**Product brief: CNC turret lathe frame**

**Who and why**
- Small lathe builders want the machine's mechanical core ready made: bed, two slides, spindle and powered tool turret.
- They add feed motors, spindle motor, chuck, control and enclosure.

**Volume and cost**
- 300 a year
- Works cost up to 16,000 euros

**Work**
- Chucked work up to 300 mm diameter, standing 200 mm out of a chuck 110 mm long
- Chuck and work 80 kg; cutting force 4 kN
- Spindle 4,000 rpm, from the buyer's 11 kW motor, 70 N m at the spindle
- A 58 mm draw tube passes through the spindle
- Turned diameters repeat within 0.02 mm

**Tools and feeds**
- At least 10 tools, 40 kg in all: 25 mm square shanks and 40 mm boring bars
- Next tool ready within 0.6 s
- Rapid feed 20 m/min on both axes; the buyer's motors reach 2,400 rpm
- No slide may run away when power fails

**Size and mass**
- 1,750 x 1,250 mm on the floor and 1,750 mm high, slides and turret in any position, without the buyer's parts
- Spindle axis 950 to 1,200 mm above the floor
- Up to 2,100 kg

**Surroundings**
- Two shifts a day, in flood coolant and metal chips
- Chips and coolant must leave by themselves, at the rear

**Fits**
- Spindle nose A2-6
- Feed motors: 130 mm flange, pilot 110 mm, four M8 on 145 mm
- Chip conveyor spout: five M8 at 140 mm pitch
- Buyer's supplies: hydraulic oil 45 bar, way oil 15 bar, coolant 5 bar, 230 V, 24 V and 5 V

## Design

**What the cut does to the frame**

The main load is 4 kN at the cutting edge. The edge stands 225 mm from the turret's axis and 76 mm ahead of the plane where the turret locks. The cut therefore twists the turret with 4 kN x 0.225 m = 900 N m and tips it with 4 kN x 0.076 m = 304 N m. The second load is weight: 80 kg on the spindle and 40 kg of tools. The third is dirt, since chips and coolant fall on whatever lies under the work.

**Getting chips off the ways**

A level bed is the simplest to machine, but chips lie on its covers until somebody rakes them off. I tilt both slides 35 degrees toward the front. Chips slide off into a tray that drains to a tunnel under the ways and out at the rear. A 60 degree bed would shed better, but the cross slide's pull down the slope grows with the sine of the angle, by half. At 35 degrees the slide, turret and tools, estimated at 215 kg, pull with 215 x 9.81 x sin 35° = 1.2 kN.

The spindle sits on a level pedestal at the right end. Its axis is 1,067 mm above the floor.

**One hollow casting for the bed**

A solid block of the base's outline, 1.54 x 1.03 x 0.525 m, would weigh 6 t in iron, so the bed must be hollow. A weldment could be light enough, but every frame would pay again for fitting and welding its sloped trays, tunnel and cross walls. At 300 a year a pattern pays for itself. The bed is sand cast in GJL-300, with base walls of 20 mm and ribs of 15 mm.

Casting asks for draft of 1 to 2 degrees, filleted corners and openings that carry the cores. Round holes of 90 mm in front and rear walls do that, and later take the lifting bars. Saddle, cross slide, headstock, turret body and Z motor bracket are cast in the same iron.

**Bought rails instead of scraped ways**

Box ways damp well, but need hours of scraping on each frame. The cost aim decides for bought roller rails on machined seats: size 35 on Z, 380 mm apart, and size 30 on X, 172 mm apart. Forty clamps press the Z rails against their shoulders; four wedges do it for the second X rail.

The turret overhangs the X blocks. From the middle of the four, the edge is 322 mm down the slope and 279 mm toward the spindle. The worst block carries 1.0 + 2.75 + 3.24 = 7.0 kN, and the opposite one is pulled with 5.0 kN. That is why I take preloaded roller blocks on X too.

**Feed screws and a slide that wants to fall**

At 2,400 rpm a 5 mm lead gives 12 m/min, which is too slow; 10 mm gives 24. Both screws are 32 x 10, ground. The motor end has a back-to-back pair of 60 degree thrust bearings. The tail bearing can move 0.2 mm each way, so that a warm screw isn't squeezed.

A ball screw runs backward under load. The 1.2 kN on X makes 1,200 x 0.010 / 2π = 1.9 N m at the screw, so a spring-applied brake of 8 N m sits on its tail. The Z axis is level and needs none. Rubber buffers end all four strokes.

**A turret that locks on teeth**

Twelve stations on a disc 380 mm across flats cover the ten tools. A pin lock would put the 900 N m on one small, worn fit. Face teeth centre the disc all round and take up their own play. A three-ring coupling could lock without moving the disc, but needs a third ground ring. For cost I use two rings of 24 teeth and let the disc move 5 mm forward, 1 mm more than the teeth overlap. The price is a sliding dust seal, and a sprung coolant bush that follows the disc.

The cut tries to part the teeth. Twist gives 900 / 0.096 x tan 30° = 5.4 kN and tipping 2 x 304 / 0.096 = 6.3 kN, together 11.7 kN. A ring piston of 130 mm on a 75 mm rod pulls with 8,855 mm² x 4.5 MPa = 39.8 kN. That leaves a factor of 3.4 for this tool. A boring bar standing 120 mm out tips the turret with 4 kN x 0.189 m = 756 N m, which leaves 1.9.

A hose that bursts would take this force away and free the disc in mid-cut. A pilot-operated check valve therefore screws straight into the turret body's lock port. It shuts by itself, and only release pressure opens it, at 45 / 3 = 15 bar or more: the same pressure on the piston's other face squeezes the trapped oil, so up to 45 / (3 - 1) = 22.5 bar is needed. A steel tube brings that pressure from a tee on the release port.

A 1 kW servo turns the disc through 105/15 and 90/15 teeth, 42:1. With tools, disc and rotor come to about 3.2 kg m² at the disc. At a peak of 160 N m a 30 degree step takes 2 x √(0.524 / 50) = 0.2 s. Unlocking and locking at 50 mm/s add 0.1 s each.

**A spindle that comes out in one piece**

Bearings set straight into the headstock would save a part, but then two precision bores lie deep in a large casting, and bearings are changed inside the machine. I put the spindle in a ground steel sleeve that slides into a 200 mm bore from the front.

The bore is 66 mm, for the draw tube. Three 100 x 150 angular contact bearings hold the nose end in both directions; two of 90 x 140 float at the rear as the spindle warms. A motor built round the spindle would need cooling, and the buyer already has a motor, so a 72-tooth 8M pulley takes his belt. Two pads on the bed's right end take his motor plate.

**How the other pieces are made**

- Nut yoke, tail supports and riser are milled from continuous-cast iron bar, which saves patterns for simple blocks.
- Caps, spacers, sleeve and pulley are turned from C45.
- Spindle, turret shaft, lock piston and tool disc are 42CrMo4.
- Gears and toothed rings are 16MnCr5, case hardened. Grinding wheels need undercuts at shoulders; hobs need a free run-out.
- The hood over the turret motor is 1.5 mm sheet, laser cut and bent.

Rails, screws, bearings, servo, brake, check valve, seals and oil distributors are bought.

**Order of assembly**

1. Set the bed on its eight feet, and fit Z rails, clamps and blocks.
2. Fit motor bracket and saddle, then the Z screw from the tail end, its bearings and its tail support.
3. Repeat for X, laying the way-oil tubes of its blocks before the cross slide covers them. Fit the brake, and pipe the rest of the way oil.
4. Mount the headstock and push in the finished spindle cartridge. Swing the headstock about a pin with two jack screws until the spindle is parallel to Z, then fit the pulley.
5. Build the turret aside, set it on a riser ground to centre height, and screw it down. Then fit the check valve with its tee and tube, which stand over the turret's screws, and last disc and tools.

**Check against the brief**

- Diameter 300 mm: met. Turret and spindle axes part to 400 mm, so the edge reaches 350 mm diameter. The nearest X rail end clears 397 mm.
- Length: met for outside turning, missed for boring. The edge retreats to 353 mm from the nose; 310 is needed. In front of work this long, a bar can stand only 50 mm out of the disc, where three diameters, 120 mm, are usual. Question to the buyer: how deep must he bore such work? Each further millimetre of bar sets the headstock one further from the slides, on a longer base. Up to 157 mm the 400 mm Z stroke will do, since its last 400 - 353 + 110 = 157 mm now lie behind the chuck's face. The model below still has the shorter base, with room for only 50 mm of bar.
- Draw tube 58 mm: met, bore 66 mm.
- Ten tools: met, 12, on 25 mm shanks or in holders for 40 mm bars.
- Next tool in 0.6 s: 0.4 s calculated, without valve delay; to be tested.
- Rapid 20 m/min: met, 24 on both axes.
- Cutting force 4 kN: the turret lock holds it by calculation, with a factor of 3.4, or 1.9 on a 120 mm bar; stiffness under cut to be tested.
- Spindle at 4,000 rpm, and at 70 N m, with 80 kg: to be tested for heat, balance and belt. The belt then runs at 38 m/s.
- Repeatability 0.02 mm: to be tested. Each degree that the X screw warms above the saddle moves the edge 215 x 0.0000115 = 0.0025 mm near mid-stroke, so 4 degrees use up the limit on diameter. X needs a linear scale, or correction by the buyer's control.
- Two shifts a day: the life of rails, screws and bearings isn't shown; it must be worked out from the buyer's load cycle.
- Holding without power: met, 8 N m against 1.9.
- Floor space: met, about 1,585 x 1,125 mm of 1,750 x 1,250.
- Height up to 1,750 mm: met. It is 1,550 mm with the cross slide fully up and a boring holder on top.
- Spindle height 950 to 1,200 mm: met, 1,067 mm.
- Mass: met on estimates. The specification says 1,650 kg; the modules add up to about 1,860 kg, of 2,100 allowed. To be weighed.
- Chips and coolant leaving by themselves at the rear: missed for chips, to be tested for coolant. The tunnel floor falls only 32 mm in 974, or 1.9 degrees, so chips won't slide there by themselves. Flushing nozzles must be added, and their flow worked out.
- Fits: met. Spindle nose, both feed motor seats and the five spout threads have the given sizes. The lock takes oil at 45 bar, the distributors 15 and the nozzles coolant at 5; servo, brake and encoder take 230, 24 and 5 V.
- Cost: not costed; the pieces must be priced against the 16,000 euros before release. Bought rails, the two-ring coupling and bar-stock blocks serve it.

Weak spots remain. With both slides at their inner ends the disc would hit the spindle nose, so the buyer's control must fence off that corner. The check valve on the lock port stays shut only while the release line is without pressure, so the buyer's hydraulics must drain that line to the tank whenever the turret is locked, and when power fails; a switch reports when the teeth lift. The valve keeps oil at 45 bar in the turret even with the supply off, so the turret must be unlocked, and the supply then shut off, before anyone unscrews the valve. This oil also gains pressure as the turret warms, at most 10 bar a degree. Unlocking lets it out, so the buyer's control must unlock and lock the turret between workpieces, even if the tool stays. Above 45 x (3 - 1) = 90 bar, which 4.5 degrees can reach, the supply may no longer open the valve, and the disc then stays locked until the turret cools. A relief valve on the lock chamber, set between 45 and 90 bar, must prevent this; the model has none yet. What one long cut adds is to be tested. Rails and screws rely on the buyer's way covers and enclosure.

design.py (build123d, millimetres) builds the pieces and their assembly, and ends with product, the parts list, where each made piece names the folder of its shop programs. Its other words: bodies: what moves as one, the first standing still; joins: how the copies of a body hold; joints: a tree, each at 0 in the pose drawn; after: joints that move first; holds_by: the pair that keeps a setting, or hand, or load; stops: copies that meet at the end of a range; couples: gears, screws, belts and cables; followers: pushed along until they touch; springs: their two ends; cables: drawn only; order: each copy with the way it comes from, and how far; show: about six seconds of the product at work; along: threaded on before the wire is fixed; part_of: the larger machine; yearly: how many are made in a year; spec: the ratings, loads, sizes and flows of such a product; drives: what moves each axis; tools: tool points with their payload; unit: two parts of one bought reducer or screw; harnesses: wires and cables with their ends, holds and runs, cut to length; tolerances: datums, sizes and fits that matter, by piece. Part 1 of 6:

FILE: design.py
"""Frame of a slant-bed CNC turret lathe: bed, Z and X slides, headstock and 12-station servo turret.

It is sold without feed motors, spindle motor, chuck and enclosure, so the motor seats stand empty.
x runs along the spindle toward the headstock, y from the rear wall to the front, z up.
On the slope v runs downhill and n square to it, both from the foot of the upper Z rail.
"""

import math
from functools import cache

from build123d import *


# ---- Standard parts
PITCH = {5: 0.8, 6: 1, 8: 1.25, 10: 1.5, 12: 1.75, 16: 2, 20: 2.5}
CORE = {5: 4.2, 6: 5, 8: 6.8, 10: 8.5, 12: 10.2, 16: 14, 20: 17.5}
CLEAR = {5: 5.5, 6: 6.6, 8: 9, 10: 11, 12: 13.5, 16: 17.5}
COUNTERBORE = {5: 10, 6: 11, 8: 14.5, 10: 17.5, 12: 20}
CAP_HEAD = {5: (8.5, 4), 6: (10, 5), 8: (13, 6), 10: (16, 8), 12: (18, 10), 16: (24, 14)}  # ISO 4762: head, key
THRUST = 7602025  # the ball screws' support bearing: 60 degrees, sealed on both sides
ANGULAR = {THRUST: (25, 52, 15, 7, 15), 7018: (90, 140, 24, 14.5, 21), 7020: (100, 150, 24, 14.5, 23)}  # bore, outside, width, ball, balls
DEEP_GROOVE = {608: (8, 22, 7, 12.5), 6001: (12, 28, 8, 17.1), 6205: (25, 52, 15, 33.6)}  # bore, outside, width, inner ring
TAPER_BORE, TAPER_D, TAPER_WIDTH, TAPER_CUP, TAPER_RACE = 35, 62, 18, 14, (25, 29.2)  # taper roller bearing 32007 X; radii of the cup's race
WAVE_WASHER = (23, 27.6, 0.3, 1.4)  # for a 6001: bore, outside, sheet, working height
LOCK_NUT = {25: (38, 33, 12, 1.5), 30: (45, 40, 12, 1.5), 80: (105, 96, 24, 2), 90: (120, 108, 20, 2), 100: (130, 118, 22, 2)}  # outside, face, width, pitch
SERVO_130_PILOT, SERVO_130_CIRCLE, SERVO_130_SQUARE = 110, 145, 130
SERVO_80_PILOT, SERVO_80_CIRCLE, SERVO_80_SQUARE, SERVO_80_LENGTH, SERVO_80_SHAFT, SERVO_80_REACH, SERVO_80_FLANGE = 70, 90, 80, 105, 19, 35, 8
ENCODER_SQUARE, ENCODER_LENGTH, ENCODER_CAP = 56, 17, 2
G_QUARTER, R_THREE_EIGHTHS, PIPE_PITCH = 13.16, 16.66, 1.337
TAPER_PLUG, TAPER_PLUG_PITCH, TAPER_PLUG_LENGTH, TAPER_PLUG_PROUD = 12, 1.5, 10, 2.5  # DIN 906, drawn tight in a straight thread
CLIP_BAND, CLIP_LINER, CLIP_WIDTH, CLIP_EAR = 0.8, 1.5, 12, 8.5  # pipe and cable clips; the ear runs from the pipe's skin to the screw
CLIP_LEGS, CLIP_BEND, CLIP_RIM = 1.8, 1.9, 1.2
EARTH_WASHER = (6.4, 11, 0.7)  # DIN 6798 A, pressed flat
UNDERCUT = (0.5, 3.2)  # depth and width at ground shoulders
QUENCH_CORNER = 0.5  # radius in keyways, and in the grooves and steps of hardened pieces
EDGE_BREAK = 0.5  # at 45 degrees, on the milled edges of large pieces that a hand meets
MILLED_BREAK, DEBURRED = 0.3, 0.2  # a light pass of the chamfer mill; what a ball cutter or a brush takes off

# ---- Castings; walls that cores form stand without draft
DRAFT, POCKET_DRAFT = 1, 2
ROOM_FILLET, ROOT_FILLET, PAD_FILLET = 10, 8, 3

# ---- Roller rails: size 35 on Z, size 30 on X
RAIL_PITCH, RAIL_SINK, RAIL_CAP = 40, 12, (14.2, 3.5)
RAIL_WIDTH, RAIL_HEIGHT = {35: 34, 30: 28}, {35: 30.2, 30: 28}
BLOCK_TOP, BLOCK_WIDTH, BLOCK_GAP = {35: 55, 30: 45}, {35: 70, 30: 60}, {35: 6.5, 30: 6}
BLOCK_LENGTH, BLOCK_STEEL, BLOCK_HOLES = {35: 124, 30: 110}, {35: 79, 30: 71}, {35: 50, 30: 40}
BLOCK_PORT, BLOCK_SIDE_PORT = {35: 42, 30: 36}, 26  # oil ports above the rail's foot

# ---- Base
BASE_LENGTH, BASE_DEPTH = 1540, 1030
SOLE, BASE_BOTTOM, BASE_TOP = 70, 115, 640
WALL, RIB, RIM = 20, 15, 32
CHUTE_X, CHUTE_WIDTH, CHUTE_CHEEK = 760, 624, 16
CHUTE_LEFT, CHUTE_RIGHT = CHUTE_X - CHUTE_WIDTH / 2, CHUTE_X + CHUTE_WIDTH / 2
CHUTE_LOW, CHUTE_HIGH, CHUTE_WALL, TUNNEL_TOP = 314, 346, 18, 552
LIP_Y, LIP_BOTTOM, LIP_TOP, LIP_HOLE_PITCH = 24, 282, 428, 140
RECESS_WIDTH, RECESS_DEPTH, RECESS_CORNER, RECESS_COVE, RECESS_EDGE = 736, 135, 44, 12, 8
RECESS_LEFT, RECESS_RIGHT = CHUTE_X - RECESS_WIDTH / 2, CHUTE_X + RECESS_WIDTH / 2
TRAY_HIGH, TRAY_LOW, TRAY_RIB, TRAY_CORNER = 612, 558, (510, 535), 14
CROSS_WALL_Y, FLOOR_HOLE_Y = 522, (580, 970)
CROSS_HOLES_X, CROSS_HOLE_Z = ((60, 210), (1175, 1360)), (210, 480)
CORE_HOLE, CORE_HOLE_X, CORE_HOLE_Z = 90, (141, 311, 1212, 1400), (280, 460)
LOW_WINDOW, LOW_WINDOW_X, LOW_WINDOW_Z = (174, 100), (628, 884), 210
END_PAD, END_PAD_Y, END_PAD_Z = 8, (22, 1008), (318, 605)
END_HOLE, END_HOLE_Y = 120, (168, 392)
END_WINDOW_Y, END_WINDOW_Z = (560, 970), (357, 548)
RIGHT_WINDOWS_Y, RIGHT_WINDOWS_Z = ((112, 232), (332, 428), (620, 900)), ((160, 300), (385, 525))
MOTOR_PAD, MOTOR_PADS_Y, MOTOR_PAD_Z = 34, ((244, 320), (440, 516)), (340, BASE_TOP - 2)
MOTOR_PAD_HOLES_Z = (380, 490, 600)
PEDESTAL_X, PEDESTAL_Y, PEDESTAL_TOP = (1120, 1472), (500, 856), 695
BED_EARTH_AT = (1450, 830)

# ---- Levelling feet
FOOT_BOSS_TOP, FOOT_BOSS_PROUD, FOOT_BOSS_DEPTH = 213, 6, 105
POCKET_FLOOR, POCKET_TOP, POCKET_DEPTH, POCKET_CORNER, SKID_RELIEF = 107, 190, 85, 15, 7
FOOT_INSET, SKID_WALL = 40, 26
SKIDS = [(0, 146, 0), (RECESS_LEFT - 10, 522, RECESS_DEPTH), (998, RECESS_RIGHT + 10, RECESS_DEPTH), (1384, BASE_LENGTH, 0)]  # x from, x to, rear face
FOOT_X = (73, 452, 1068, 1467)
FEET = [(x, y) for x, skid in zip(FOOT_X, SKIDS) for y in (skid[2] + FOOT_INSET, BASE_DEPTH - FOOT_INSET)]
FOOT_THREAD, FOOT_TOP, FOOT_COLLAR, FOOT_STUD, FOOT_FLATS, FOOT_RELIEF = 20, 156, (38, 24), 25, (14, 12), (16.4, 5)
PAD_DIAMETER, PAD_RIM, PAD_HEIGHT, PAD_TOP, PAD_THREAD, PAD_TURN, TOMMY_HOLE = 105, 28, 44, 48, 29, -155, (13, 25)

# ---- Slant bed
SLANT = 35
SLOPE_Y, SLOPE_Z = 90, 1021
BED_X, WAY_START, EAVES_ROUND = (275, 1060), 250, 15
CHANNEL_FILLET, LOWER_ROOF_N = 6, -38
BED_FRONT, BED_FLOOR, BED_CORNER = TRAY_RIB[1], TUNNEL_TOP + WALL, (18, 45)
WAY_BACK, WAY_FRONT, WAY_LAND, WAY_DEPTH = -22, 441, 66, 68
LEDGE, LEDGE_HALF, CHANNEL_HALF, CHANNEL_FLOOR, WAY_SHOULDER = -22, 92, 52, -66, 5
WINDOW_X, WINDOW_Z, WINDOW, WINDOW_RIM, WINDOW_PROUD = (398, 576, 744, 933), 803, (100, 160), 22, 7
BED_RIB_X, RIB_WINDOW_Y, RIB_WINDOW_N = (487, 660, 838), (120, 226), -140
ARCH_Y, ARCH_N, CORBEL_N = (282, 445), -100, -86
Z_SPAN, Z_RAIL_START, Z_RAIL_LENGTH = 380, 130, 920
Z_RAIL_BOLTS = [WAY_START + RAIL_PITCH * (k + 0.5) for k in range(20)]
WAY_END_HOLES_V, WAY_END_HOLES_N = (-10, 34, Z_SPAN - 54, Z_SPAN - 10), (-33, -53)
CLAMP, CLAMP_TOP, CLAMP_SCREW_N, CLAMP_SEAT, CLAMP_GRIP = (20, 24, 10), 5, -7, 28, 4
CLAMP_FLOOR = CLAMP_TOP - CLAMP[1] - 1
CLAMP_RELIEF = (16, 0.3)
CLAMP_X = [x - 6 for x in Z_RAIL_BOLTS]

# ---- Ball screws 32 x 10; stations run from the shoulder at the thrust bearings, away from the motor
SCREW_D, SCREW_LEAD, JOURNAL, DRIVE_END = 32, 10, 25, 20
SEAT_FACE, HOUSING_FACE, HOUSING_BACK = -168, -33, 8
CAP_D, CAP_THICK, CAP_CIRCLE, CAP_BORE, CAP_GAP, SPACER_D, SPACER_LENGTH = 82, 14.7, 67, 33, 0.3, 32, 19
PILOT_DEPTH, MOTOR_BORE, HOUSING_PAD = 7, 102, (84, 2)
NUT_BODY, NUT_LENGTH, NUT_FLANGE, NUT_FLANGE_THICK, NUT_FLATS, NUT_CIRCLE = 50, 65, 80, 12, 62, 65  # ball nut 32
NUT_ANGLES, NUT_OIL_ANGLE = (0, 45, 135, 180, 225, 315), 157.5
LUG_LENGTH, LUG_HALF, LUG_DROP = 60, 43, 40
BUFFER_D, BUFFER_LENGTH, BUFFER_SPIGOT, BUFFER_NECK = 49, 22, 44, 6
BUFFER_RIBS, BUFFER_RIB, BUFFER_CREST = 12, 4, 45.6
SUPPORT, SUPPORT_DROP, SUPPORT_BOLTS, SUPPORT_GRIP = (92, 102, 30), 48, 74, 64
SUPPORT_TOE, SUPPORT_DOWEL_Z, DOWEL, DOWEL_SUNK = (15, 24), -16, 8, 14
DOWEL_TIGHT = 0.015  # m6, in a reamed hole
TAIL_FLOAT = 0.2  # each way, for the screw's growth
TAIL_CLIP = HOUSING_BACK + DEEP_GROOVE[6205][2] + TAIL_FLOAT
BRAKE_D, BRAKE_LENGTH, BRAKE_CIRCLE, BRAKE_BORE, BRAKE_DISC, BRAKE_HUB = 103, 49.8, 90, 19, (79, 7, 14), (30, 1, 27)
Z_RANGE, X_RANGE = (-165, 235), (-120, 140)
Z_SHOULDER, Z_SCREW_V, Z_SCREW_N = 373, Z_SPAN / 2, -10
X_SHOULDER, X_SCREW_N = -77, 128
Z_NUT, X_NUT = (HOUSING_BACK + BUFFER_LENGTH - travel[0] + NUT_LENGTH for travel in (Z_RANGE, X_RANGE))
Z_SUPPORT, X_SUPPORT = (nut + NUT_FLANGE_THICK + travel[1] + BUFFER_LENGTH for nut, travel in ((Z_NUT, Z_RANGE), (X_NUT, X_RANGE)))
BRACKET_FLANGE, BRACKET_WING_TOP, BRACKET_GRIP, BRACKET_KEEL, BRACKET_ROOM = 21, 21, 22, -53, 43
BRACKET_SOLE, BRACKET_TOE, BRACKET_SPIGOT = LEDGE - Z_SCREW_N, WAY_START - Z_SHOULDER, CHANNEL_HALF - 1
BRACKET_BOLTS = [(side * 71, station) for side in (-1, 1) for station in (-95, -15)]
BRACKET_DOWELS, BRACKET_CAP_THREAD, BRACKET_MOUTH = [(-71, -70), (71, -40)], 16, 48

# ---- Saddle; x from the X screw
SADDLE_X = 568
SADDLE_HALF, SADDLE_V, SADDLE_UNDER, SADDLE_TOP = 122, (X_SHOULDER + SEAT_FACE, 430), 48, 153
CHEEK_X, CHEEK_V, CHEEK_TOP, CHEEK_COVE = -135, -230, 90, 10
WING_X, WING_TOP, SADDLE_LIP_V, SADDLE_LIP_N = 207, 100, -50, 37
SADDLE_LIP_ROOT, SADDLE_LIP_STEP = -61, 3  # the shoulder at which the milled underside ends
SEAT_WALL, WINDOW_CORNER, TROUGH_HALF, POCKET_ROOT_V, X_SHOULDER_RISE = 30, 6, 48, -56, 4
TROUGH_FLOOR, TROUGH_RAMP, WING_STEP_V, WING_STEP_N = 77, (30, 20), (-150, -120), 78
TROUGH_DRAIN, DRAIN_CORNER = ((-38, 38), (262, 278)), 7  # x, v of the slot that empties the trough uphill of the tail support
SEAT_RELIEF = (8, 3)  # land and depth: the top of the motor seat is milled back where the oil tubes under the slide pass over it
OVERHANG_POCKETS = [((-100, -38), (-100, -82), -168, 38), ((-27, 24), (-27, 30), -99, 22), ((42, 92), (76, 92), -140, 38), ((124, 186), (124, 164), -112, 32)]  # x at root, x at tip, v of tip, depth
SADDLE_POCKETS_X, SADDLE_POCKETS_V = ((-110, -62, 70), (72, 110, 70), (128, 192, 34)), ((52, 135), (149, 231), (245, 328))  # from, to, depth
SADDLE_COVER_PITCH, SADDLE_COVER_N, SADDLE_EYE = 157, 122, (-156, 69)
Z_BLOCKS = [(x, v) for v, left in ((0, -84), (Z_SPAN, -87)) for x in (left, 163)]  # the lower pair, whose screws pass beside the brake
Z_BLOCK_GRIP = 20
X_SPAN, X_RAIL_START, X_RAIL_LENGTH = 172, -228, 640
X_RAIL_BOLTS = [X_RAIL_START + RAIL_PITCH * (k + 0.5) for k in range(16)]
WEDGE_LENGTH, WEDGE_WIDTH, WEDGE_HEIGHT, WEDGE_ANGLE, WEDGE_GROOVE, WEDGE_SCREWS = 156, 14, 9, 10, 10, 80
WEDGE_GRIP, WEDGE_RELIEF = 4, 1  # under the rail the groove is cut back, so that the wedge bears on the rail alone
WEDGE_V = [X_RAIL_START + 160 * (k + 0.5) for k in range(4)]

# ---- Cross slide
SLIDE_X, SLIDE_V = (-136, 160), (-95, 290)
SLIDE_UNDER, SLIDE_TOP, SKIRT_BOTTOM = SADDLE_TOP + BLOCK_TOP[30], 245, 163
X_BLOCKS = [(side * X_SPAN / 2, v) for v in (-39, 195) for side in (-1, 1)]
YOKE_BOLTS, YOKE_BOLT_Z, YOKE_DOWELS, YOKE_GRIP = (60, 28), -27, 24, 34
SLIDE_POCKET, SLIDE_POCKETS_V = (44, 20), ((-68, 56), (158, 256))
UPSTAND, UPSTAND_BOLTS, UPSTAND_GRIP = (116, 18, 35), 56, 28
X_BLOCK_GRIP, PUSH_SCREW_N, SLIDE_COVER_PITCH, SLIDE_COVER_N = 36, 190, 98, 203

# ---- Turret; x downhill, y square to the slope, z along the shaft from the motor's seat
CENTRE_HEIGHT, TURRET_HEIGHT = 130, 80
TURRET_X, TURRET_V = 560, 175
BODY_HALF, BODY_TOP, COVER_THICK, BODY_FRONT = 85, 145, 14, 167
FOOT_HALF, FOOT_THICK, PLINTH_HALF, TURRET_BOLT_X, RISER_CORNER = 110, 28, 88, 98, 5
TURRET_BOLTS = [(side * TURRET_BOLT_X, z) for side in (-1, 1) for z in (34, 90, 146)]
TURRET_DOWELS = [(-TURRET_BOLT_X, 62), (TURRET_BOLT_X, 118)]
COVER_SCREWS = [(-73, -68), (73, -68), (-77, 30), (77, 30), (-73, 133), (73, 133)]
COVER_DOWELS, COVER_GRIP, NUT_RECESS, MOTOR_SEAT = [(-55, -66), (55, 130)], 7.5, (50, 8), (36, 4)
HOOD_LENGTH, HOOD_LAP, HOOD_SHEET, HOOD_REAR, HOOD_FRONT = 232, 12, 1.5, 35, -60
HOOD_SCREWS_TOP, HOOD_SCREWS_FRONT, HOOD_HOLE, HOOD_BEND, HOOD_CORNER = (-20, 45), (-35, 85), 6, 10, 2
EYE_Z, EYE_BOSS, COOLANT_AT, COOLANT_ADAPTER = 144, 26, (120, 140), 28
DISC_FLATS, DISC_BACK, DISC_THICK, STATIONS = 380, 195, 85, 12
SHANK, SLOT_LENGTH, TOOL_WEDGE, TOOL_PACKER, TOOL_TAPER = 25, 70, 17, 5, 8
TOOL_WEDGE_SCREWS, TOOL_WEDGE_SCREW_Y, TOOL_WEDGE_DRAW, PACKER_FOOT = (-18, -52), 7.5, 3.5, 3  # from the disc's flat
HOLDER, HOLDER_FOOT, HOLDER_BORE, HOLDER_AXIS, HOLDER_BOLTS = (62, 92, 80), 16, 40, 32, (70, 32)
HOLDER_BOSS = (26, 8)  # half width, chamfer
HOLDER_KEY, HOLDER_KEY_Z, HOLDER_KEYWAY = (12, 8, 50), -51, 4.3  # from the disc's face; depth in the disc
TOOL_STATION, HOLDER_STATIONS = 1, (9, 11)
FAST_MODULE, FAST_TEETH, FAST_Z, BACKLASH = 1, (15, 105), (54, 66), 0.06
SLOW_MODULE, SLOW_TEETH, SLOW_Z, PINION_SHIFT = 1.5, (15, 90), (20, 38), 0.3
LAY_ANGLE, LAY_DISTANCE = 78, SLOW_MODULE * sum(SLOW_TEETH) / 2
LAY_AT = (LAY_DISTANCE * math.cos(math.radians(LAY_ANGLE)), LAY_DISTANCE * math.sin(math.radians(LAY_ANGLE)))
MOTOR_AT = (LAY_AT[0] - FAST_MODULE * sum(FAST_TEETH) / 2, LAY_AT[1])
GEAR_FLOOR, GEAR_SEAT, GEAR_HUB, WHEEL_SEAT = 68, 30, 48, 16
BODY_CHAMBER, CHAMBER_WINDOWS, CHAMBER_WINDOW = ((-48, 72), (78, 132), (84, 128)), [(-10, 104), (44, 102)], 30
CYLINDER_D, CYLINDER_FLOOR, RING_D, RING_Z = 130, 102, 135, (132, 158)
QUILL_D, QUILL_BORE, QUILL_Z, CONES_Z, SETTING_RING = 75, 54, (72, 188), (70, 190), (35.05, 44, 4)  # the piston's hollow rod; backs of the bearings in it
PISTON_STEP, PISTON_BACK, PISTON_COLLAR, GUIDE_PIN_AT = 118, 104, (110, 122), (0, -50)
LOCK_STROKE, LOCK_BAR = 5, 45
LOCK_PLANE, LOCK_TEETH, LOCK_TOOTH, LOCK_INNER, LOCK_OUTER = 211, 24, 4, 180, 205
LOCK_FLANK, LOCK_ROOT = 30, LOCK_TOOTH / 2 + 0.3
FIXED_RING_THICK, FIXED_RING_BOLTS, FIXED_RING_DOWEL, FIXED_RING_BORE = 15, 112, (67, 43), 80
TURNING_PLATE, SHAFT_NECK, SHAFT_HEAD, SHAFT_CIRCLE = (215, 236), 44, (90, 14), 68
DISC_CIRCLE, DISC_SCREWS, DISC_HOLE, DISC_WEB, DISC_RECESS = 160, 8, 94, 24, 196
OIL_PORTS, OIL_BORE = ((20, CYLINDER_FLOOR + 4), (-20, RING_Z[0] - 2)), 6  # release, lock: y, z
TEE_LENGTH, VALVE_LENGTH, PILOT_Z = 28, 50, 70  # on these ports; z at which the pilot tube crosses between them
VENT_AT, VENT_D, BREATHER_AT, DRAIN_AT = (0, 85), 6, (20, 120), (37, -53)
SWITCH_AT, SWITCH_GAP, SWITCH_LENGTH, SWITCH_CABLE_D, SPOT_FACE, NIPPLE_AT = (0, -8), 1.2, 45, 3, (22, 2), (78, 60)
COVER_EARTH_AT = (72, -30)
COOLANT_BORE, COOLANT_X, NOZZLE_RADIUS, NOZZLE_ANGLE, NOZZLE_SEAT = 6, 58, 150, 14.5, (18, 6)
GALLERY, GALLERY_THREAD, GALLERY_Z = 10.5, 12.5, 11  # coolant galleries: bore, depth of the plugs' threads, height in the arm
ARM_WIDTH, ARM_THICK, ARM_ENDS, ARM_BOLTS, ARM_GRIP, ARM_GLAND = 36, 26, (18, 22), 24, 19, (13, 1.5)
BUSH_D, BUSH_LENGTH, BUSH_TRAVEL, BUSH_FLOOR, BUSH_GLAND, BUSH_SPRING = 14, 16, 1, 3, (10.7, 14, 5, 7.65), (12, 1)  # spring: outside, wire
BUSH_LEAD_IN = (1.5, 20, 0.5)  # for the O-ring, to ISO 3601-2: length, angle, radius of its inner edge

# ---- Headstock; spindle stations run from the face of the nose
SPINDLE_V, SPINDLE_N, NOSE_X = 455, SLIDE_TOP + CENTRE_HEIGHT, 1035
HEAD_FRONT, HEAD_LENGTH, HEAD_TOP, HEAD_CORNER = 108, 250, 151, 46
HEAD_HALF, HEAD_FOOT_HALF, HEAD_SHOULDER, HEAD_BARREL = 138, 168, (38, -4), 130
FINS, FIN_THICK = 7, 20
HEAD_BEVEL = 1.5  # cast round the ends and the sole, so that milling leaves no square edge
HEAD_FOOT, HEAD_PAD, HEAD_BOLTS = 36, 4, [(side * 143, z) for side in (-1, 1) for z in (40, 88, 162, 210)]
HEAD_WAIST, HEAD_RAMP, HEAD_ROOM, HEAD_WALL, HEAD_RELIEF = 120, (-150, -210), 96, 30, (85, 185)
HEAD_POCKET_X, HEAD_POCKET_ROOF, HEAD_POCKETS_Z = 118, 30, ((18, 114), (136, 232))  # the roof follows the ramp, so that the wall is even
HEAD_PIN, HEAD_PINS_Z = (16, 40), (15, HEAD_LENGTH + 20)  # the pivot, and the pin that the jack screws bear on
JACK, JACK_LIFT, JACK_SLOT, JACK_SCREW_Y, JACK_BOLT, JACK_GRIP = (80, 40, 32), 2, (24, 8), 11, (26, 29), 23
ENCODER_BOLTS = (50, -180)  # pitch and height of the threads for the bracket of the buyer's encoder
SLEEVE_D, SLEEVE_FLANGE, SLEEVE_CIRCLE, SLEEVE_Z, SLEEVE_GRIP = 200, 250, 226, (70, 385), 25
NOSE_TAPER, NOSE_ANGLE, NOSE_HEIGHT, NOSE_FLANGE, NOSE_CIRCLE, NOSE_BUTTON = 106.375, 7.125, 14, 165, 133.4, 19.05  # A2-6 nose
SPINDLE_BORE, SPINDLE_END = 66, 540
FRONT_BEARINGS, REAR_BEARINGS = (75, 99, 143), (325, 349)
FRONT_CAP_CIRCLE, REAR_CAP_CIRCLE, SPINDLE_CAP_THICK, SPINDLE_CAP_GRIP = 182, 172, 20, 11
FRONT_NUT, REAR_NUT, SPACER_LEAD_IN, FRONT_CAP_GAP = 177, 407, 0.8, 0.25
REAR_FLOAT = 0.01  # play of the rear bearings in the sleeve, where they slide as the spindle warms
SEATS_IN_LINE = 0.018  # zone of the ground bearing seats; with the sets 228 apart it tilts a ring by under 0.1 mrad
PULLEY_SEAT, PULLEY_Z, PULLEY_TEETH, BELT_PITCH, PULLEY_ROWS = 85, (452, 537), 72, 8, 4  # 8M timing pulley
PULLEY_HUB, PULLEY_NUT, PULLEY_RECESS, BELT_GROOVE = 430, 513, (126, 162, 20), (5.2, 3.4)
PULLEY_KEY, PULLEY_KEY_Z = (12, 8, 63), 469  # two, opposite: the hollow spindle's wall is too thin for one deep key
TRACK_TEETH, TRACK_PITCH, TRACK_GROOVE, TRACK_Z, TRACK_FLANGE = 72, 5, (3.2, 2.2), (434, 444), 124  # 5M, for the encoder's 9 mm belt
ADAPTER_PILOT, ADAPTER_CIRCLE = 120, 146  # seat of the chuck cylinder's adapter
BUTTON, BUTTON_SUNK, BUTTON_GRIP, LABYRINTH_RIB, DRAIN = (19.03, 16), 10, 7, (131, 143, 6), 5

# ---- Way oil; places on the saddle
TUBE_D, TUBE_WALL, TUBE_BEND = 4, 0.75, 10
OUTLET_PITCH, OUTLET_X, OUTLET_V, OUTLET_N = 15, 101, -126, BLOCK_SIDE_PORT
DISTRIBUTOR_BOLTS, DISTRIBUTOR_BOLT_Y = 88, -50
ELBOW_RISE, ELBOW_REACH, TUBE_SOCKET = 11, 16, 8
SLIDE_OUTLETS = (45, 218)  # x, n
LEFT_RUN, RIGHT_RUN = (CHEEK_X - TUBE_D / 2, 70), (WING_X + TUBE_D / 2, 58)  # x, n of the tubes along the saddle's sides
FEED_D, FEED_BEND = 6, 20
FEED_HOLE, UNION_AT, UNION_RISE, UNION_REACH, UNION_EAR = (-172, 92), (166, -70), 8, 22, 13  # v, n; x, v
CONNECTOR_LENGTH, FEED_ELBOW_RISE, HOSE_CLIP_V, TUBE_CLIPS_V = 17, 15, -40, (120, 280)
BRAKE_CABLE_D, BRAKE_CLIP_AT = 5, (-80, 112)  # x, n

# ---- Turret cable
PLUG_AT, PLUG_LENGTH, PLUG_D, PLUG_THREAD, CABLE_D = (448, 465, 1258), 56, 24, 12, 3.4
PLUG_GLAND, PLUG_RING = 16, 12
LEAD_PLATE, LEAD_PLATE_Z, LEAD_SCREWS, LEAD_AT = (42, 20, 2), -75, (27, -79), (-15, -70)  # under the servo; pitch and place of its screws; x, z of the encoder's lead
POWER_SOCKET, POWER_SOCKET_Z = (17, 18), -24
TIE_BRIDGE, TIES_AT = (10, 4, 3), ((23, 22), (-20, 15.5))

LOW = (Align.CENTER, Align.CENTER, Align.MIN)
HIGH = (Align.CENTER, Align.CENTER, Align.MAX)
CUT = Mode.SUBTRACT
INWARD = (1, -1)  # from the two ends of a span


def slope(v, n, *radius):
    """y and z of a point given on the slope; a corner keeps its radius."""
    a = math.radians(SLANT)
    return SLOPE_Y + v * math.cos(a) + n * math.sin(a), SLOPE_Z - v * math.sin(a) + n * math.cos(a), *radius


def under(y, n):
    """y and z where the level n of the slope passes y."""
    a = math.radians(SLANT)
    return y, SLOPE_Z - (y - SLOPE_Y) * math.tan(a) + n / math.cos(a)


def polar(radius, angle):
    return radius * math.cos(math.radians(angle)), radius * math.sin(math.radians(angle))


def lean(height, angle=DRAFT):
    """How far a drafted wall leans over its height."""
    return abs(height) * math.tan(math.radians(angle))


def frame(origin, z, x=None):
    return Plane(origin=origin, x_dir=x, z_dir=z).location


def on(place, z):
    """The place z along a frame's axis."""
    return place * Pos(0, 0, z)


def circle_of(diameter, count, z=0, start=0):
    return [Pos(*polar(diameter / 2, start + 360 * k / count), z) for k in range(count)]


def square_of(side, x=0, y=0):
    return [(x + i * side / 2, y + j * side / 2) for i in (-1, 1) for j in (-1, 1)]


# ---- Frames of the modules
FLIP = Rot(180, 0, 0)
SLOPE = Location((0, SLOPE_Y, SLOPE_Z), (-SLANT, 0, 0))
SADDLE = SLOPE * Pos(SADDLE_X, 0, 0)
Z_SCREW_ON_SADDLE = frame((Z_SHOULDER - SADDLE_X, Z_SCREW_V, Z_SCREW_N), (1, 0, 0), (0, 1, 0))
X_SCREW_ON_SADDLE = frame((0, X_SHOULDER, X_SCREW_N), (0, 1, 0), (-1, 0, 0))
TURRET_ON_SLIDE = frame((TURRET_X - SADDLE_X, TURRET_V, SPINDLE_N), (1, 0, 0), (0, 1, 0))
Z_SCREW, X_SCREW, TURRET = SADDLE * Z_SCREW_ON_SADDLE, SADDLE * X_SCREW_ON_SADDLE, SADDLE * TURRET_ON_SLIDE
SPINDLE_Y, SPINDLE_Z = slope(SPINDLE_V, SPINDLE_N)
SPINDLE = frame((NOSE_X, SPINDLE_Y, SPINDLE_Z), (1, 0, 0), (0, 1, 0))
HEADSTOCK = SPINDLE * Pos(0, 0, HEAD_FRONT)
HEAD_HEIGHT = SPINDLE_Z - PEDESTAL_TOP
UPRIGHT = Rot(-90, 0, 0)  # turns z onto y
BOTH_ENDS = (Pos(), Rot(0, 0, 180))
CLAMP_SEATS = [frame((x, v + side * RAIL_WIDTH[35] / 2, CLAMP_SCREW_N), (0, side, 0), (-side, 0, 0)) for v, side in ((0, -1), (Z_SPAN, 1)) for x in CLAMP_X]


# ======== Features that many pieces share; those that return nothing work on the part that is being built


def block(x, y, z, radius=0, along=None):
    """A box between the limits x, y and z, with all edges rounded, or those along one axis."""
    with BuildPart() as box:
        with Locations((sum(x) / 2, sum(y) / 2, sum(z) / 2)):
            Box(abs(x[1] - x[0]), abs(y[1] - y[0]), abs(z[1] - z[0]))
        if radius:
            fillet(box.edges().filter_by(along) if along else box.edges(), radius)
    return box.part


def outline(points, radius=0):
    """A polygon; a third number after a corner is its own radius."""
    with BuildSketch() as shape:
        Polygon(*[p[:2] for p in points], align=None)
        for p in points:
            if r := p[2] if len(p) > 2 else radius:
                fillet(shape.vertices().sort_by_distance((*p[:2], 0))[0], r)
    return shape.sketch


def prism(axis, span, points, radius=0):
    """An outline drawn along "x" (points are y, z), "y" (x, z) or "z" (x, y)."""
    plane = {"x": Plane.YZ.offset(span[0]), "y": Plane.XZ.offset(-span[1]), "z": Plane.XY.offset(span[0])}[axis]
    with BuildPart() as bar:
        with BuildSketch(plane):
            add(outline(points, radius))
        extrude(amount=span[1] - span[0])
    return bar.part


def drafted(points, z0, z1, radius=0, end=0, angle=POCKET_DRAFT):
    """An outline on z0 that narrows toward z1; end is the radius of its edges there."""
    with BuildPart() as body:
        with BuildSketch(Plane.XY.offset(z0)):
            add(outline(points, radius))
        extrude(amount=abs(z1 - z0), taper=angle)
        if end:
            fillet(body.edges().group_by(Axis.Z)[-1], end)
        if z1 < z0:
            mirror(about=Plane.XY.offset(z0), mode=Mode.REPLACE)
    return body.part


def cove(axis, span, walls, radius):
    """The fillet between two walls that meet in the second of three points."""
    before, corner, after = walls
    with BuildPart() as strip:
        add(prism(axis, span, walls))
        add(prism(axis, span, [before, (*corner, radius), after]), mode=CUT)
    return strip.part


def arris(corner, across, up):
    """The section that breaks a square edge; the metal lies toward the signs across and up."""
    return [(corner[0] + across * a, corner[1] + up * b) for a, b in ((EDGE_BREAK + 1, -1), (-1, EDGE_BREAK + 1), (-1, -1))]


def edges_within(part, x=None, y=None, z=None):
    """The edges that lie between these limits; a single number is a plane."""
    def inside(edge):
        box = edge.bounding_box()
        spans = [(limits if isinstance(limits, (tuple, list)) else [limits], low, high) for limits, low, high in zip((x, y, z), box.min, box.max) if limits is not None]
        return all(min(limits) - 0.01 < low and high < max(limits) + 0.01 for limits, low, high in spans)

    return part.edges().filter_by(inside)


def cored(shape, along, radius=ROOM_FILLET):
    """A sharp-edged hollow, filleted all over; the fillets along one axis meet the others in mitres."""
    with BuildPart() as hollow:
        for across, mode in ((True, Mode.ADD), (False, Mode.INTERSECT)):
            with BuildPart(mode=mode) as rounded:
                add(shape)
                fillet(rounded.edges().filter_by(along, reverse=across, tolerance=2 * POCKET_DRAFT), radius)
    return hollow.part


def turned(points):
    """A profile of radius and z, revolved about z."""
    with BuildPart() as body:
        with BuildSketch(Plane.XZ):
            add(outline(points))
        revolve(axis=Axis.Z)
    return body.part


def oblong(x, y):
    return [(x[0], y[0]), (x[1], y[0]), (x[1], y[1]), (x[0], y[1])]


def both_sides(half):
    """An outline from its half on +x."""
    return half + [(-p[0], *p[1:]) for p in reversed(half) if p[0]]


def octagon(width, height, corner, x=0, y=0):
    w, h = width / 2, height / 2
    half = [(w, corner - h), (w, h - corner), (w - corner, h), (corner - w, h)]
    return [(x + side * a, y + side * b) for side in (1, -1) for a, b in half]


def round_bar(diameter, z0, z1, mode=Mode.ADD):
    with Locations((0, 0, (z0 + z1) / 2)):
        Cylinder(diameter / 2, abs(z1 - z0), mode=mode)


def bore(diameter, z0, z1):
    round_bar(diameter, z0, z1, CUT)


def groove(inner, outer, z0, z1):
    add(turned([(inner / 2, z0), (outer / 2, z0), (outer / 2, z1), (inner / 2, z1)]), mode=CUT)


def round_grooves(sizes, side=-1):
    """Grooves with round roots, on a hardened shaft (side -1) or in its bore."""
    for inner, outer, z0, z1 in sizes:
        mouth, root = (inner / 2 - QUENCH_CORNER, outer / 2) if side > 0 else (outer / 2 + QUENCH_CORNER, inner / 2)
        add(turned([(mouth, z0), (root, z0, QUENCH_CORNER), (root, z1, QUENCH_CORNER), (mouth, z1)]), mode=CUT)


def undercut(d, z, way, side=-1, width=UNDERCUT[1]):
    """The groove in which a wheel runs out at the shoulder z of a shaft (side -1) or a bore; the seat lies toward way."""
    return (*sorted((d, d + 2 * side * UNDERCUT[0])), *sorted((z, z + way * width)))


def rim(d, z0, z1, start=0, end=0):
    """Radius and z of one step of a profile, with its chamfers; in a bore these are negative."""
    r = d / 2
    return [*[(r - start, z0)] * bool(start), (r, z0 + abs(start)), (r, z1 - abs(end)), *[(r - end, z1)] * bool(end)]


def eased(step, *ends):
    """A step of a hardened piece, with a radius where its start (0) or its end (-1) meets a shoulder."""
    return [(*p, QUENCH_CORNER) if p in [step[end] for end in ends] else p for p in step]


def lathe_work(outside, inside=None, grooves=()):
    """Revolves what lies between two profiles that rise along z, and cuts the grooves."""
    add(turned(outside + (inside or [(0, outside[0][1]), (0, outside[-1][1])])[::-1]))
    for size in grooves:
        groove(*size)


def drilled(places, d, depth):
    """Blind holes down -z of each place, with the drill's point below their depth."""
    with Locations(*places):
        add(turned([(0, 0), (d / 2, 0), (d / 2, -depth), (0, -depth - 0.3 * d)]), mode=CUT)


def reamed(places, d, depth):
    """Flat-bottomed holes down -z of each place."""
    with Locations(*places):
        bore(d, -depth, 0)


def tapped(places, d, depth, core=None, run_out=None):
    """Blind threads down -z of each place, with the core hole and the drill's point below them."""
    r, end = (core or CORE[d]) / 2, depth + (run_out or 2 * PITCH[d])
    tool = turned([(0, 0), (d / 2, 0), (d / 2, -depth), (r, -depth), (r, -end), (0, -end - 0.6 * r)])
    with Locations(*places):
        add(tool, mode=CUT)


def countersunk(places, d):
    """Breaks the mouths of open holes."""
    r = d / 2 + EDGE_BREAK
    tool = turned([(0, 0), (r, 0), (r - 2, -2), (0, -2)])
    with Locations(*places):
        add(tool, mode=CUT)


def screw_holes(places, d, grip, sunk=0):
    """Clearance holes down -z from where the heads bear, and counterbores above."""
    with Locations(*places):
        bore(CLEAR[d], -grip, 0)
        if sunk:
            bore(COUNTERBORE[d], 0, sunk)


def keyway(width, radius, z0, z1):
    """A hub's keyway toward +x."""
    add(block((0, radius), (-width / 2, width / 2), (z0, z1), QUENCH_CORNER, Axis.Z), mode=CUT)


def key_place(floor, z):
    return frame((floor, 0, z), (1, 0, 0), (0, 0, 1))


def key_seat(width, length, place):
    """A shaft's round-ended key seat."""
    with BuildPart(mode=Mode.PRIVATE) as seat:
        with BuildSketch():
            SlotOverall(length, width)
        extrude(amount=2 * width)
        fillet(seat.edges().group_by(Axis.Z)[0], QUENCH_CORNER)
    add(place * seat.part, mode=CUT)


def belt_teeth(d, count, gap, span):
    """Cuts the round-bottomed gaps (width, depth) of a timing pulley."""
    with BuildPart() as gaps:
        with BuildSketch(Plane.XY.offset(span[0])):
            with PolarLocations(d / 2, count):
                SlotOverall(2 * gap[1], gap[0])
        extrude(amount=span[1] - span[0])
    add(gaps.part, mode=CUT)


def gear_outline(module, teeth, shift=0):
    """Involute teeth of 20 degrees, one of them on +x."""
    pitch, angle = module * teeth / 2, math.radians(20)
    base, root, tip = pitch * math.cos(angle), pitch + (shift - 1.25) * module, pitch + (shift + 1) * module
    thick = module * (math.pi / 2 + 2 * shift * math.tan(angle)) - BACKLASH
    start = max(base, root)

    def half(r):
        a = math.acos(min(base / r, 1))
        return math.degrees(thick / (2 * pitch) + math.tan(angle) - angle - math.tan(a) + a)

    edges = []
    for k in range(teeth):
        mid = 360 * k / teeth
        for side in (-1, 1):
            edges.append(Edge.make_three_point_arc(*[polar(r, mid + side * half(r)) for r in (start, (start + tip) / 2, tip)]))
            if root < start:
                edges.append(Edge.make_line(polar(root, mid + side * half(start)), polar(start, mid + side * half(start))))
        edges.append(Edge.make_three_point_arc(*[polar(tip, mid + side * half(tip)) for side in (-1, 0, 1)]))
        edges.append(Edge.make_line(polar(root, mid + half(start)), polar(root, mid + 360 / teeth - half(start))))
    return Face(Wire(edges))


def lock_gap(r, rise):
    """Half the width of a gap between the turret's face teeth, so far above their pitch plane."""
    return r * math.tan(math.pi / (2 * LOCK_TEETH)) + rise * math.tan(math.radians(LOCK_FLANK))


def face_teeth(inner, outer, way, start):
    """Cuts the gaps of face teeth, which point along z (way 1) or against it."""
    corners = ((-1, -LOCK_ROOT), (1, -LOCK_ROOT), (1, LOCK_ROOT), (-1, LOCK_ROOT))
    ends = [Wire.make_polygon([(r, side * lock_gap(r, rise), LOCK_PLANE + way * rise) for side, rise in corners]) for r in (inner / 2 - 1, outer / 2 + 1)]
    gap = Solid.make_loft(ends, ruled=True)
    with PolarLocations(0, LOCK_TEETH, start):
        add(gap, mode=CUT)


def motor_bolts(place):
    return [place * p * FLIP for p in circle_of(SERVO_130_CIRCLE, 4, SEAT_FACE, 45)]


def cap_bolts(place):
    return [place * p * FLIP for p in circle_of(CAP_CIRCLE, 4, HOUSING_FACE, 45)]


def thrust_housing(place, wall):
    """Servo 130 input and the seat of a screw's thrust bearings, bored in line."""
    with Locations(place):
        bore(SERVO_130_PILOT, SEAT_FACE, SEAT_FACE + PILOT_DEPTH)
        bore(MOTOR_BORE, SEAT_FACE, SEAT_FACE + wall + 2)
        bore(ANGULAR[THRUST][1], HOUSING_FACE, 0)
        bore(BUFFER_SPIGOT, 0, HOUSING_BACK)


def nut_bolts(place, station):
    """Nut housing 32."""
    return [place * Pos(*polar(NUT_CIRCLE / 2, a), station) for a in NUT_ANGLES]


def support_bolts(place, station, y=-SUPPORT_DROP):
    return [place * Pos(side * SUPPORT_BOLTS / 2, y, station + 10) * UPRIGHT for side in (-1, 1)]


def support_dowels(place, station):
    return [place * Pos(side * SUPPORT_BOLTS / 2, -SUPPORT_DROP, station + SUPPORT_DOWEL_Z) * UPRIGHT for side in (-1, 1)]


def support_pad(station, top=-SUPPORT_DROP):
    """The raised seat of a tail support in the floor of the screw's channel"""
    foot, start, end = -SUPPORT_DROP - 10, station - SUPPORT_TOE[1] - 14, station + SUPPORT[2] + 14
    return prism("x", (-CHANNEL_HALF, CHANNEL_HALF), [(foot, start), (top, start + top - foot), (top, end - top + foot), (foot, end)])


def support_clearing(station, half, behind=16):
    """x and z of what is milled free round that seat."""
    return oblong((-half, half), (station - SUPPORT_TOE[1] - 16, station + SUPPORT[2] + behind))


# ======== Standard parts


@cache
def make_cap_screw(d, length):
    head, key = CAP_HEAD[d]
    with BuildPart() as screw:
        add(turned([(0, -length), (d / 2 - 0.5, -length), (d / 2, 0.5 - length), (d / 2, 0), (head / 2, 0), (head / 2, 0.9 * d), (head / 2 - 0.09 * d, d), (0, d)]))
        with BuildSketch(Plane.XY.offset(d)):
            RegularPolygon(key / 2, 6, major_radius=False)
        extrude(amount=-0.55 * d, mode=CUT)
    return screw.part


@cache
def make_set_screw(d, length):
    with BuildPart() as screw:
        add(turned([(0, -length), (d / 2 - 0.6, -length), (d / 2, 0.6 - length), (d / 2, 0), (0, 0)]))
        with BuildSketch():
            RegularPolygon(d / 4, 6, major_radius=False)
        extrude(amount=-0.75 * d, mode=CUT)
    return screw.part


def make_hex_nut(d, flats, height):
    with BuildPart() as nut:
        with BuildSketch():
            RegularPolygon(flats / 2, 6, major_radius=False)
        extrude(amount=height)
        add(turned([(d / 2, 0), (flats / 2 - 0.5, 0), (0.6 * flats, flats / 12), (0.6 * flats, height - flats / 12), (flats / 2 - 0.5, height), (d / 2, height)]), mode=Mode.INTERSECT)
    return nut.part


def make_ring(inner, outer, length):
    """A washer or a plain spacer."""
    with BuildPart() as ring:
        round_bar(outer, 0, length)
        bore(inner, 0, length)
    return ring.part


@cache
def make_pin(d, length):
    with BuildPart() as pin:
        round_bar(d, 0, length)
        chamfer(pin.edges().filter_by(GeomType.CIRCLE), d / 10)
    return pin.part


@cache
def make_pull_dowel(length):
    """ISO 8735: a screw in the thread at its top draws it out of a blind hole."""
    with BuildPart() as pin:
        add(make_pin(DOWEL + DOWEL_TIGHT, length))
        tapped([Pos(0, 0, length)], 5, 8)
    return pin.part


def make_key(width, height, length):
    with BuildPart() as key:
        with BuildSketch():
            SlotOverall(length, width)
        extrude(amount=height)
        chamfer(key.edges().filter_by(Axis.Z, reverse=True), 0.4)
    return key.part


def make_o_ring(inner, cord):
    with BuildPart() as ring:
        Torus((inner + cord) / 2, cord / 2)
    return ring.part


def make_circlip():
    """DIN 471, 25 x 1.2."""
    with BuildPart() as ring:
        with BuildSketch():
            with Locations((0, 0.6)):
                Circle(14.35)
            with Locations((0, -12)):
                Rectangle(12.2, 7.5)
            Circle(23.9 / 2, mode=CUT)
            with Locations((0, -12)):
                Rectangle(4.2, 10, mode=CUT)
            with Locations((-4.1, -13.7), (4.1, -13.7)):
                Circle(1, mode=CUT)
        extrude(amount=1.2)
    return ring.part


def make_bore_circlip():
    """DIN 472, 52 x 2."""
    with BuildPart() as ring:
        with BuildSketch():
            Circle(55 / 2)
            with Locations((0, -1)):
                Circle(23.8, mode=CUT)
            with Locations((0, -23)):
                Rectangle(18, 5)
                Rectangle(7, 12, mode=CUT)
            with Locations((-6.2, -23.2), (6.2, -23.2)):
                Circle(1.25, mode=CUT)
        extrude(amount=2)
    return ring.part


def make_lock_nut(d, sunk=False):
    """A nut that lies sunk is turned and locked from its face."""
    outside, face, width, _ = LOCK_NUT[d]
    with BuildPart() as nut:
        add(turned([(d / 2, 0), (face / 2, 0), (outside / 2, (outside - face) / 2), (outside / 2, width), (d / 2, width)]))
        if sunk:
            reamed(circle_of((d + outside) / 2, 4, width), 6, 6)  # for a face spanner
            with BuildSketch(Plane.XY.offset(width)):  # locking screws
                with PolarLocations((d + outside) / 4, 4, 45):
                    RegularPolygon(2.5, 6, major_radius=False)
            extrude(amount=-4, mode=CUT)
        else:
            with PolarLocations(outside / 2, 3, 60):  # spanner slots
                Box(width / 3, 0.45 * width, 3 * width, mode=CUT)
            with Locations(*[Rot(0, 0, 120 * k) * Pos(outside / 2, 0, 0.6 * width) * Rot(0, 90, 0) for k in range(3)]):  # locking screws
                Cylinder(width / 5, 3, mode=CUT)
    return nut.part


@cache
def make_angular_outer(number):
    """The ring's thick face, its back, lies on z = 0."""
    inner, outer, width, ball, _ = ANGULAR[number]
    mean = (inner + outer) / 4
    with BuildPart() as ring:
        with BuildSketch(Plane.XZ):
            Polygon((mean + 0.2 * ball, 0), (outer / 2, 0), (outer / 2, width), (mean + 0.47 * ball, width), (mean + 0.47 * ball, width / 2), (mean + 0.2 * ball, width / 2), align=None)
            with Locations((mean, width / 2)):
                Circle(0.52 * ball, mode=CUT)
            if number == THRUST:  # seals
                add([outline(oblong((mean - 0.3 * ball + 0.05, outer / 2 - 2), (z, z + 0.6))) for z in (0.3, width - 0.9)])
        revolve(axis=Axis.Z)
        chamfer(ring.edges().filter_by(GeomType.CIRCLE).group_by(SortBy.RADIUS)[-1], 1)
    return ring.part


@cache
def make_angular_inner(number):
    inner, outer, width, ball, balls = ANGULAR[number]
    mean = (inner + outer) / 4
    with BuildPart() as ring:
        with BuildSketch(Plane.XZ):
            Polygon((inner / 2, 0), (mean - 0.3 * ball, 0), (mean - 0.3 * ball, width), (inner / 2, width), align=None)
            with Locations((mean, width / 2)):  # cage
                Rectangle(0.24 * ball, 0.86 * width)
        revolve(axis=Axis.Z)
        chamfer(ring.edges().filter_by(GeomType.CIRCLE).group_by(SortBy.RADIUS)[0], 1)
        with Locations((0, 0, width / 2)):
            with PolarLocations(mean, balls):
                Sphere(ball / 2)
    return ring.part


def make_ball_bearing_outer(number):
    _, outer, width, split = DEEP_GROOVE[number]
    with BuildPart() as ring:
        round_bar(outer, 0, width)
        chamfer(ring.edges().filter_by(GeomType.CIRCLE), 0.3)
        bore(split + 0.4, 0, width)
    return ring.part


def make_ball_bearing_inner(number):
    inner, _, width, split = DEEP_GROOVE[number]
    return make_ring(inner, split, width)


def make_taper_cup():
    """Its back lies on z = 0."""
    return turned([(TAPER_RACE[0], 0), *rim(TAPER_D, 0, TAPER_CUP, 1), (TAPER_RACE[1], TAPER_CUP)])


def make_taper_cone():
    small, large = (r - 0.05 for r in TAPER_RACE)
    first = small + 1.5 * (large - small) / TAPER_CUP
    return turned([(first, 1.5), (large, TAPER_CUP), (small, TAPER_WIDTH - 2), (small, TAPER_WIDTH), *rim(TAPER_BORE, 1.5, TAPER_WIDTH, 0, -1)[::-1]])


def make_wave_washer():
    """Three waves, pressed from 3 mm to their working height"""
    inner, outer, sheet, height = WAVE_WASHER
    edges = [Edge.make_spline([(*polar(d / 2, a), (height - sheet) * (1 + polar(1, 3 * a)[0]) / 2) for a in range(0, 360, 10)], periodic=True) for d in (inner, outer)]
    with BuildPart() as washer:
        extrude(Face.make_surface_from_curves(*edges), amount=sheet, dir=(0, 0, 1))
    return washer.part


def rail_section(size, play=0):
    w, waist, h = RAIL_WIDTH[size] / 2 + play, 0.35 * RAIL_WIDTH[size] + play, RAIL_HEIGHT[size]
    half = [(w, -play), (w, 0.45 * h), (waist, 0.58 * h), (waist, 0.68 * h), (w, 0.8 * h), (w, 0.95 * h + play), (w - 0.05 * h, h + play)]
    return half + [(-y, z) for y, z in reversed(half)]


@cache
def make_rail(size, length):
    with BuildPart() as rail:
        add(prism("x", (0, length), rail_section(size)))
        with Locations((length / 2, 0, RAIL_HEIGHT[size])):
            with GridLocations(RAIL_PITCH, 1, length // RAIL_PITCH, 1):
                CounterBoreHole(4.5, 7, RAIL_SINK)
    return rail.part


def make_rail_cap():
    """Closes a counterbore flush with the rail's top, so that the wipers pass; two barbs on its skirt hold it"""
    d, height = RAIL_CAP
    with BuildPart() as cap:
        lathe_work([p for z in (-height, -height / 2) for p in ((d / 2 - 0.3, z), (d / 2, z + 1), (d / 2, z + height / 2))])
        bore(d - 2.6, -height, -1.2)
    return cap.part


def block_ports(size):
    """Oil ports of a runner block: at its two ends, and in the side of one end cap."""
    end = BLOCK_LENGTH[size] / 2
    return [frame((side * end, 0, BLOCK_PORT[size]), (side, 0, 0), (0, -1, 0)) for side in (-1, 1)] + [frame((end - 13, 1 - BLOCK_WIDTH[size] / 2, BLOCK_SIDE_PORT), (0, -1, 0), (-1, 0, 0))]

def block_cap_screws(size):
    return [frame((BLOCK_STEEL[size] / 2, side * (BLOCK_WIDTH[size] / 2 - 8), 16), (1, 0, 0)) for side in (-1, 1)]


@cache
def make_runner_block(size):
    half, wide = BLOCK_STEEL[size] / 2, BLOCK_WIDTH[size] / 2
    with BuildPart() as runner:
        add(block((-half, half), (-wide, wide), (BLOCK_GAP[size], BLOCK_TOP[size])))
        chamfer(runner.edges().filter_by(Axis.X).group_by(Axis.Z)[-1], 1)
        add(prism("x", (-half, half), rail_section(size, 0.15)), mode=CUT)
        with Locations(*square_of(BLOCK_HOLES[size])):
            bore(8, BLOCK_TOP[size] - 12, BLOCK_TOP[size])
        with Locations(*[end * seat for end in BOTH_ENDS for seat in block_cap_screws(size)]):
            bore(3, -8, 0)
    return runner.part


@cache
def make_block_cap(size):
    """The plastic roller return and wiper at the +x end of a runner block, with its two screws."""
    start, end, wide = BLOCK_STEEL[size] / 2, BLOCK_LENGTH[size] / 2, BLOCK_WIDTH[size] / 2 - 1
    with BuildPart() as cap:
        add(block((start, end), (-wide, wide), (BLOCK_GAP[size], BLOCK_TOP[size] - 2), 2, Axis.X))
        add(prism("x", (start, end), rail_section(size, 0.15)), mode=CUT)
        with Locations(*block_ports(size)[1:]):
            bore(6, -7, 0)
            bore(2.5, -wide + RAIL_WIDTH[size] / 2 - 2, 0)
        with Locations((end - 13, 0)):  # oil passage to the rail
            bore(2, RAIL_HEIGHT[size], BLOCK_PORT[size])
        with Locations(*block_cap_screws(size)):
            round_bar(3, -6, 0)
            bore(6.5, end - start - 3, end - start)
            round_bar(5.5, end - start - 3, end - start - 0.5)
    return cap.part


BRAKE_SEAT = X_SUPPORT + SUPPORT[2]
BRAKE_KEY = key_place(BRAKE_BORE / 2 - 3.5, BRAKE_SEAT + sum(BRAKE_HUB[1:]) / 2)


def make_ball_screw(support, braked=False):
    end = support + HOUSING_BACK
    with BuildPart() as screw:
        round_bar(SCREW_D, 0, end)
        round_bar(JOURNAL, -65, end + 20)
        round_bar(DRIVE_END, -95, -65)
        if braked:
            round_bar(BRAKE_BORE, end, BRAKE_SEAT + BRAKE_HUB[2] + 1)
        rims = screw.edges().filter_by(GeomType.CIRCLE).sort_by(Axis.Z)
        chamfer([rims[0], rims[-1]], 0.5)
        groove(23.9, JOURNAL + 2, end + 15, end + 16.3)  # circlip
        if braked:
            key_seat(6, 20, BRAKE_KEY)
    return screw.part


NUT_PORT = frame((0, NUT_FLATS / 2, NUT_FLANGE_THICK / 2), (0, 1, 0), (-1, 0, 0))
NUT_FACE_PORT = polar(NUT_CIRCLE / 2, NUT_OIL_ANGLE)


def make_ball_nut(face_fed=False):
    """The flange seats on z = 0. Oil enters at a flat, or through the seating face."""
    with BuildPart() as nut:
        round_bar(NUT_FLANGE, 0, NUT_FLANGE_THICK)
        Box(NUT_FLANGE, NUT_FLATS, NUT_FLANGE_THICK, align=LOW, mode=Mode.INTERSECT)
        round_bar(NUT_BODY, -NUT_LENGTH, 0)
        chamfer(nut.edges().filter_by(GeomType.CIRCLE).sort_by(Axis.Z)[0], 0.8)
        bore(SCREW_D + 0.4, -NUT_LENGTH, NUT_FLANGE_THICK)
        with Locations(*[polar(NUT_CIRCLE / 2, a) for a in NUT_ANGLES]):
            bore(CLEAR[8], 0, NUT_FLANGE_THICK)
        if face_fed:
            with Locations(NUT_FACE_PORT):
                bore(3, 0, NUT_FLANGE_THICK / 2 + 2)
            with Locations(frame((0, 0, NUT_FLANGE_THICK / 2), (*NUT_FACE_PORT, 0))):
                bore(2, 0, NUT_CIRCLE / 2)
        else:
            with Locations(NUT_PORT):
                bore(6, -7, 0)
                bore(3, -16, 0)
    return nut.part
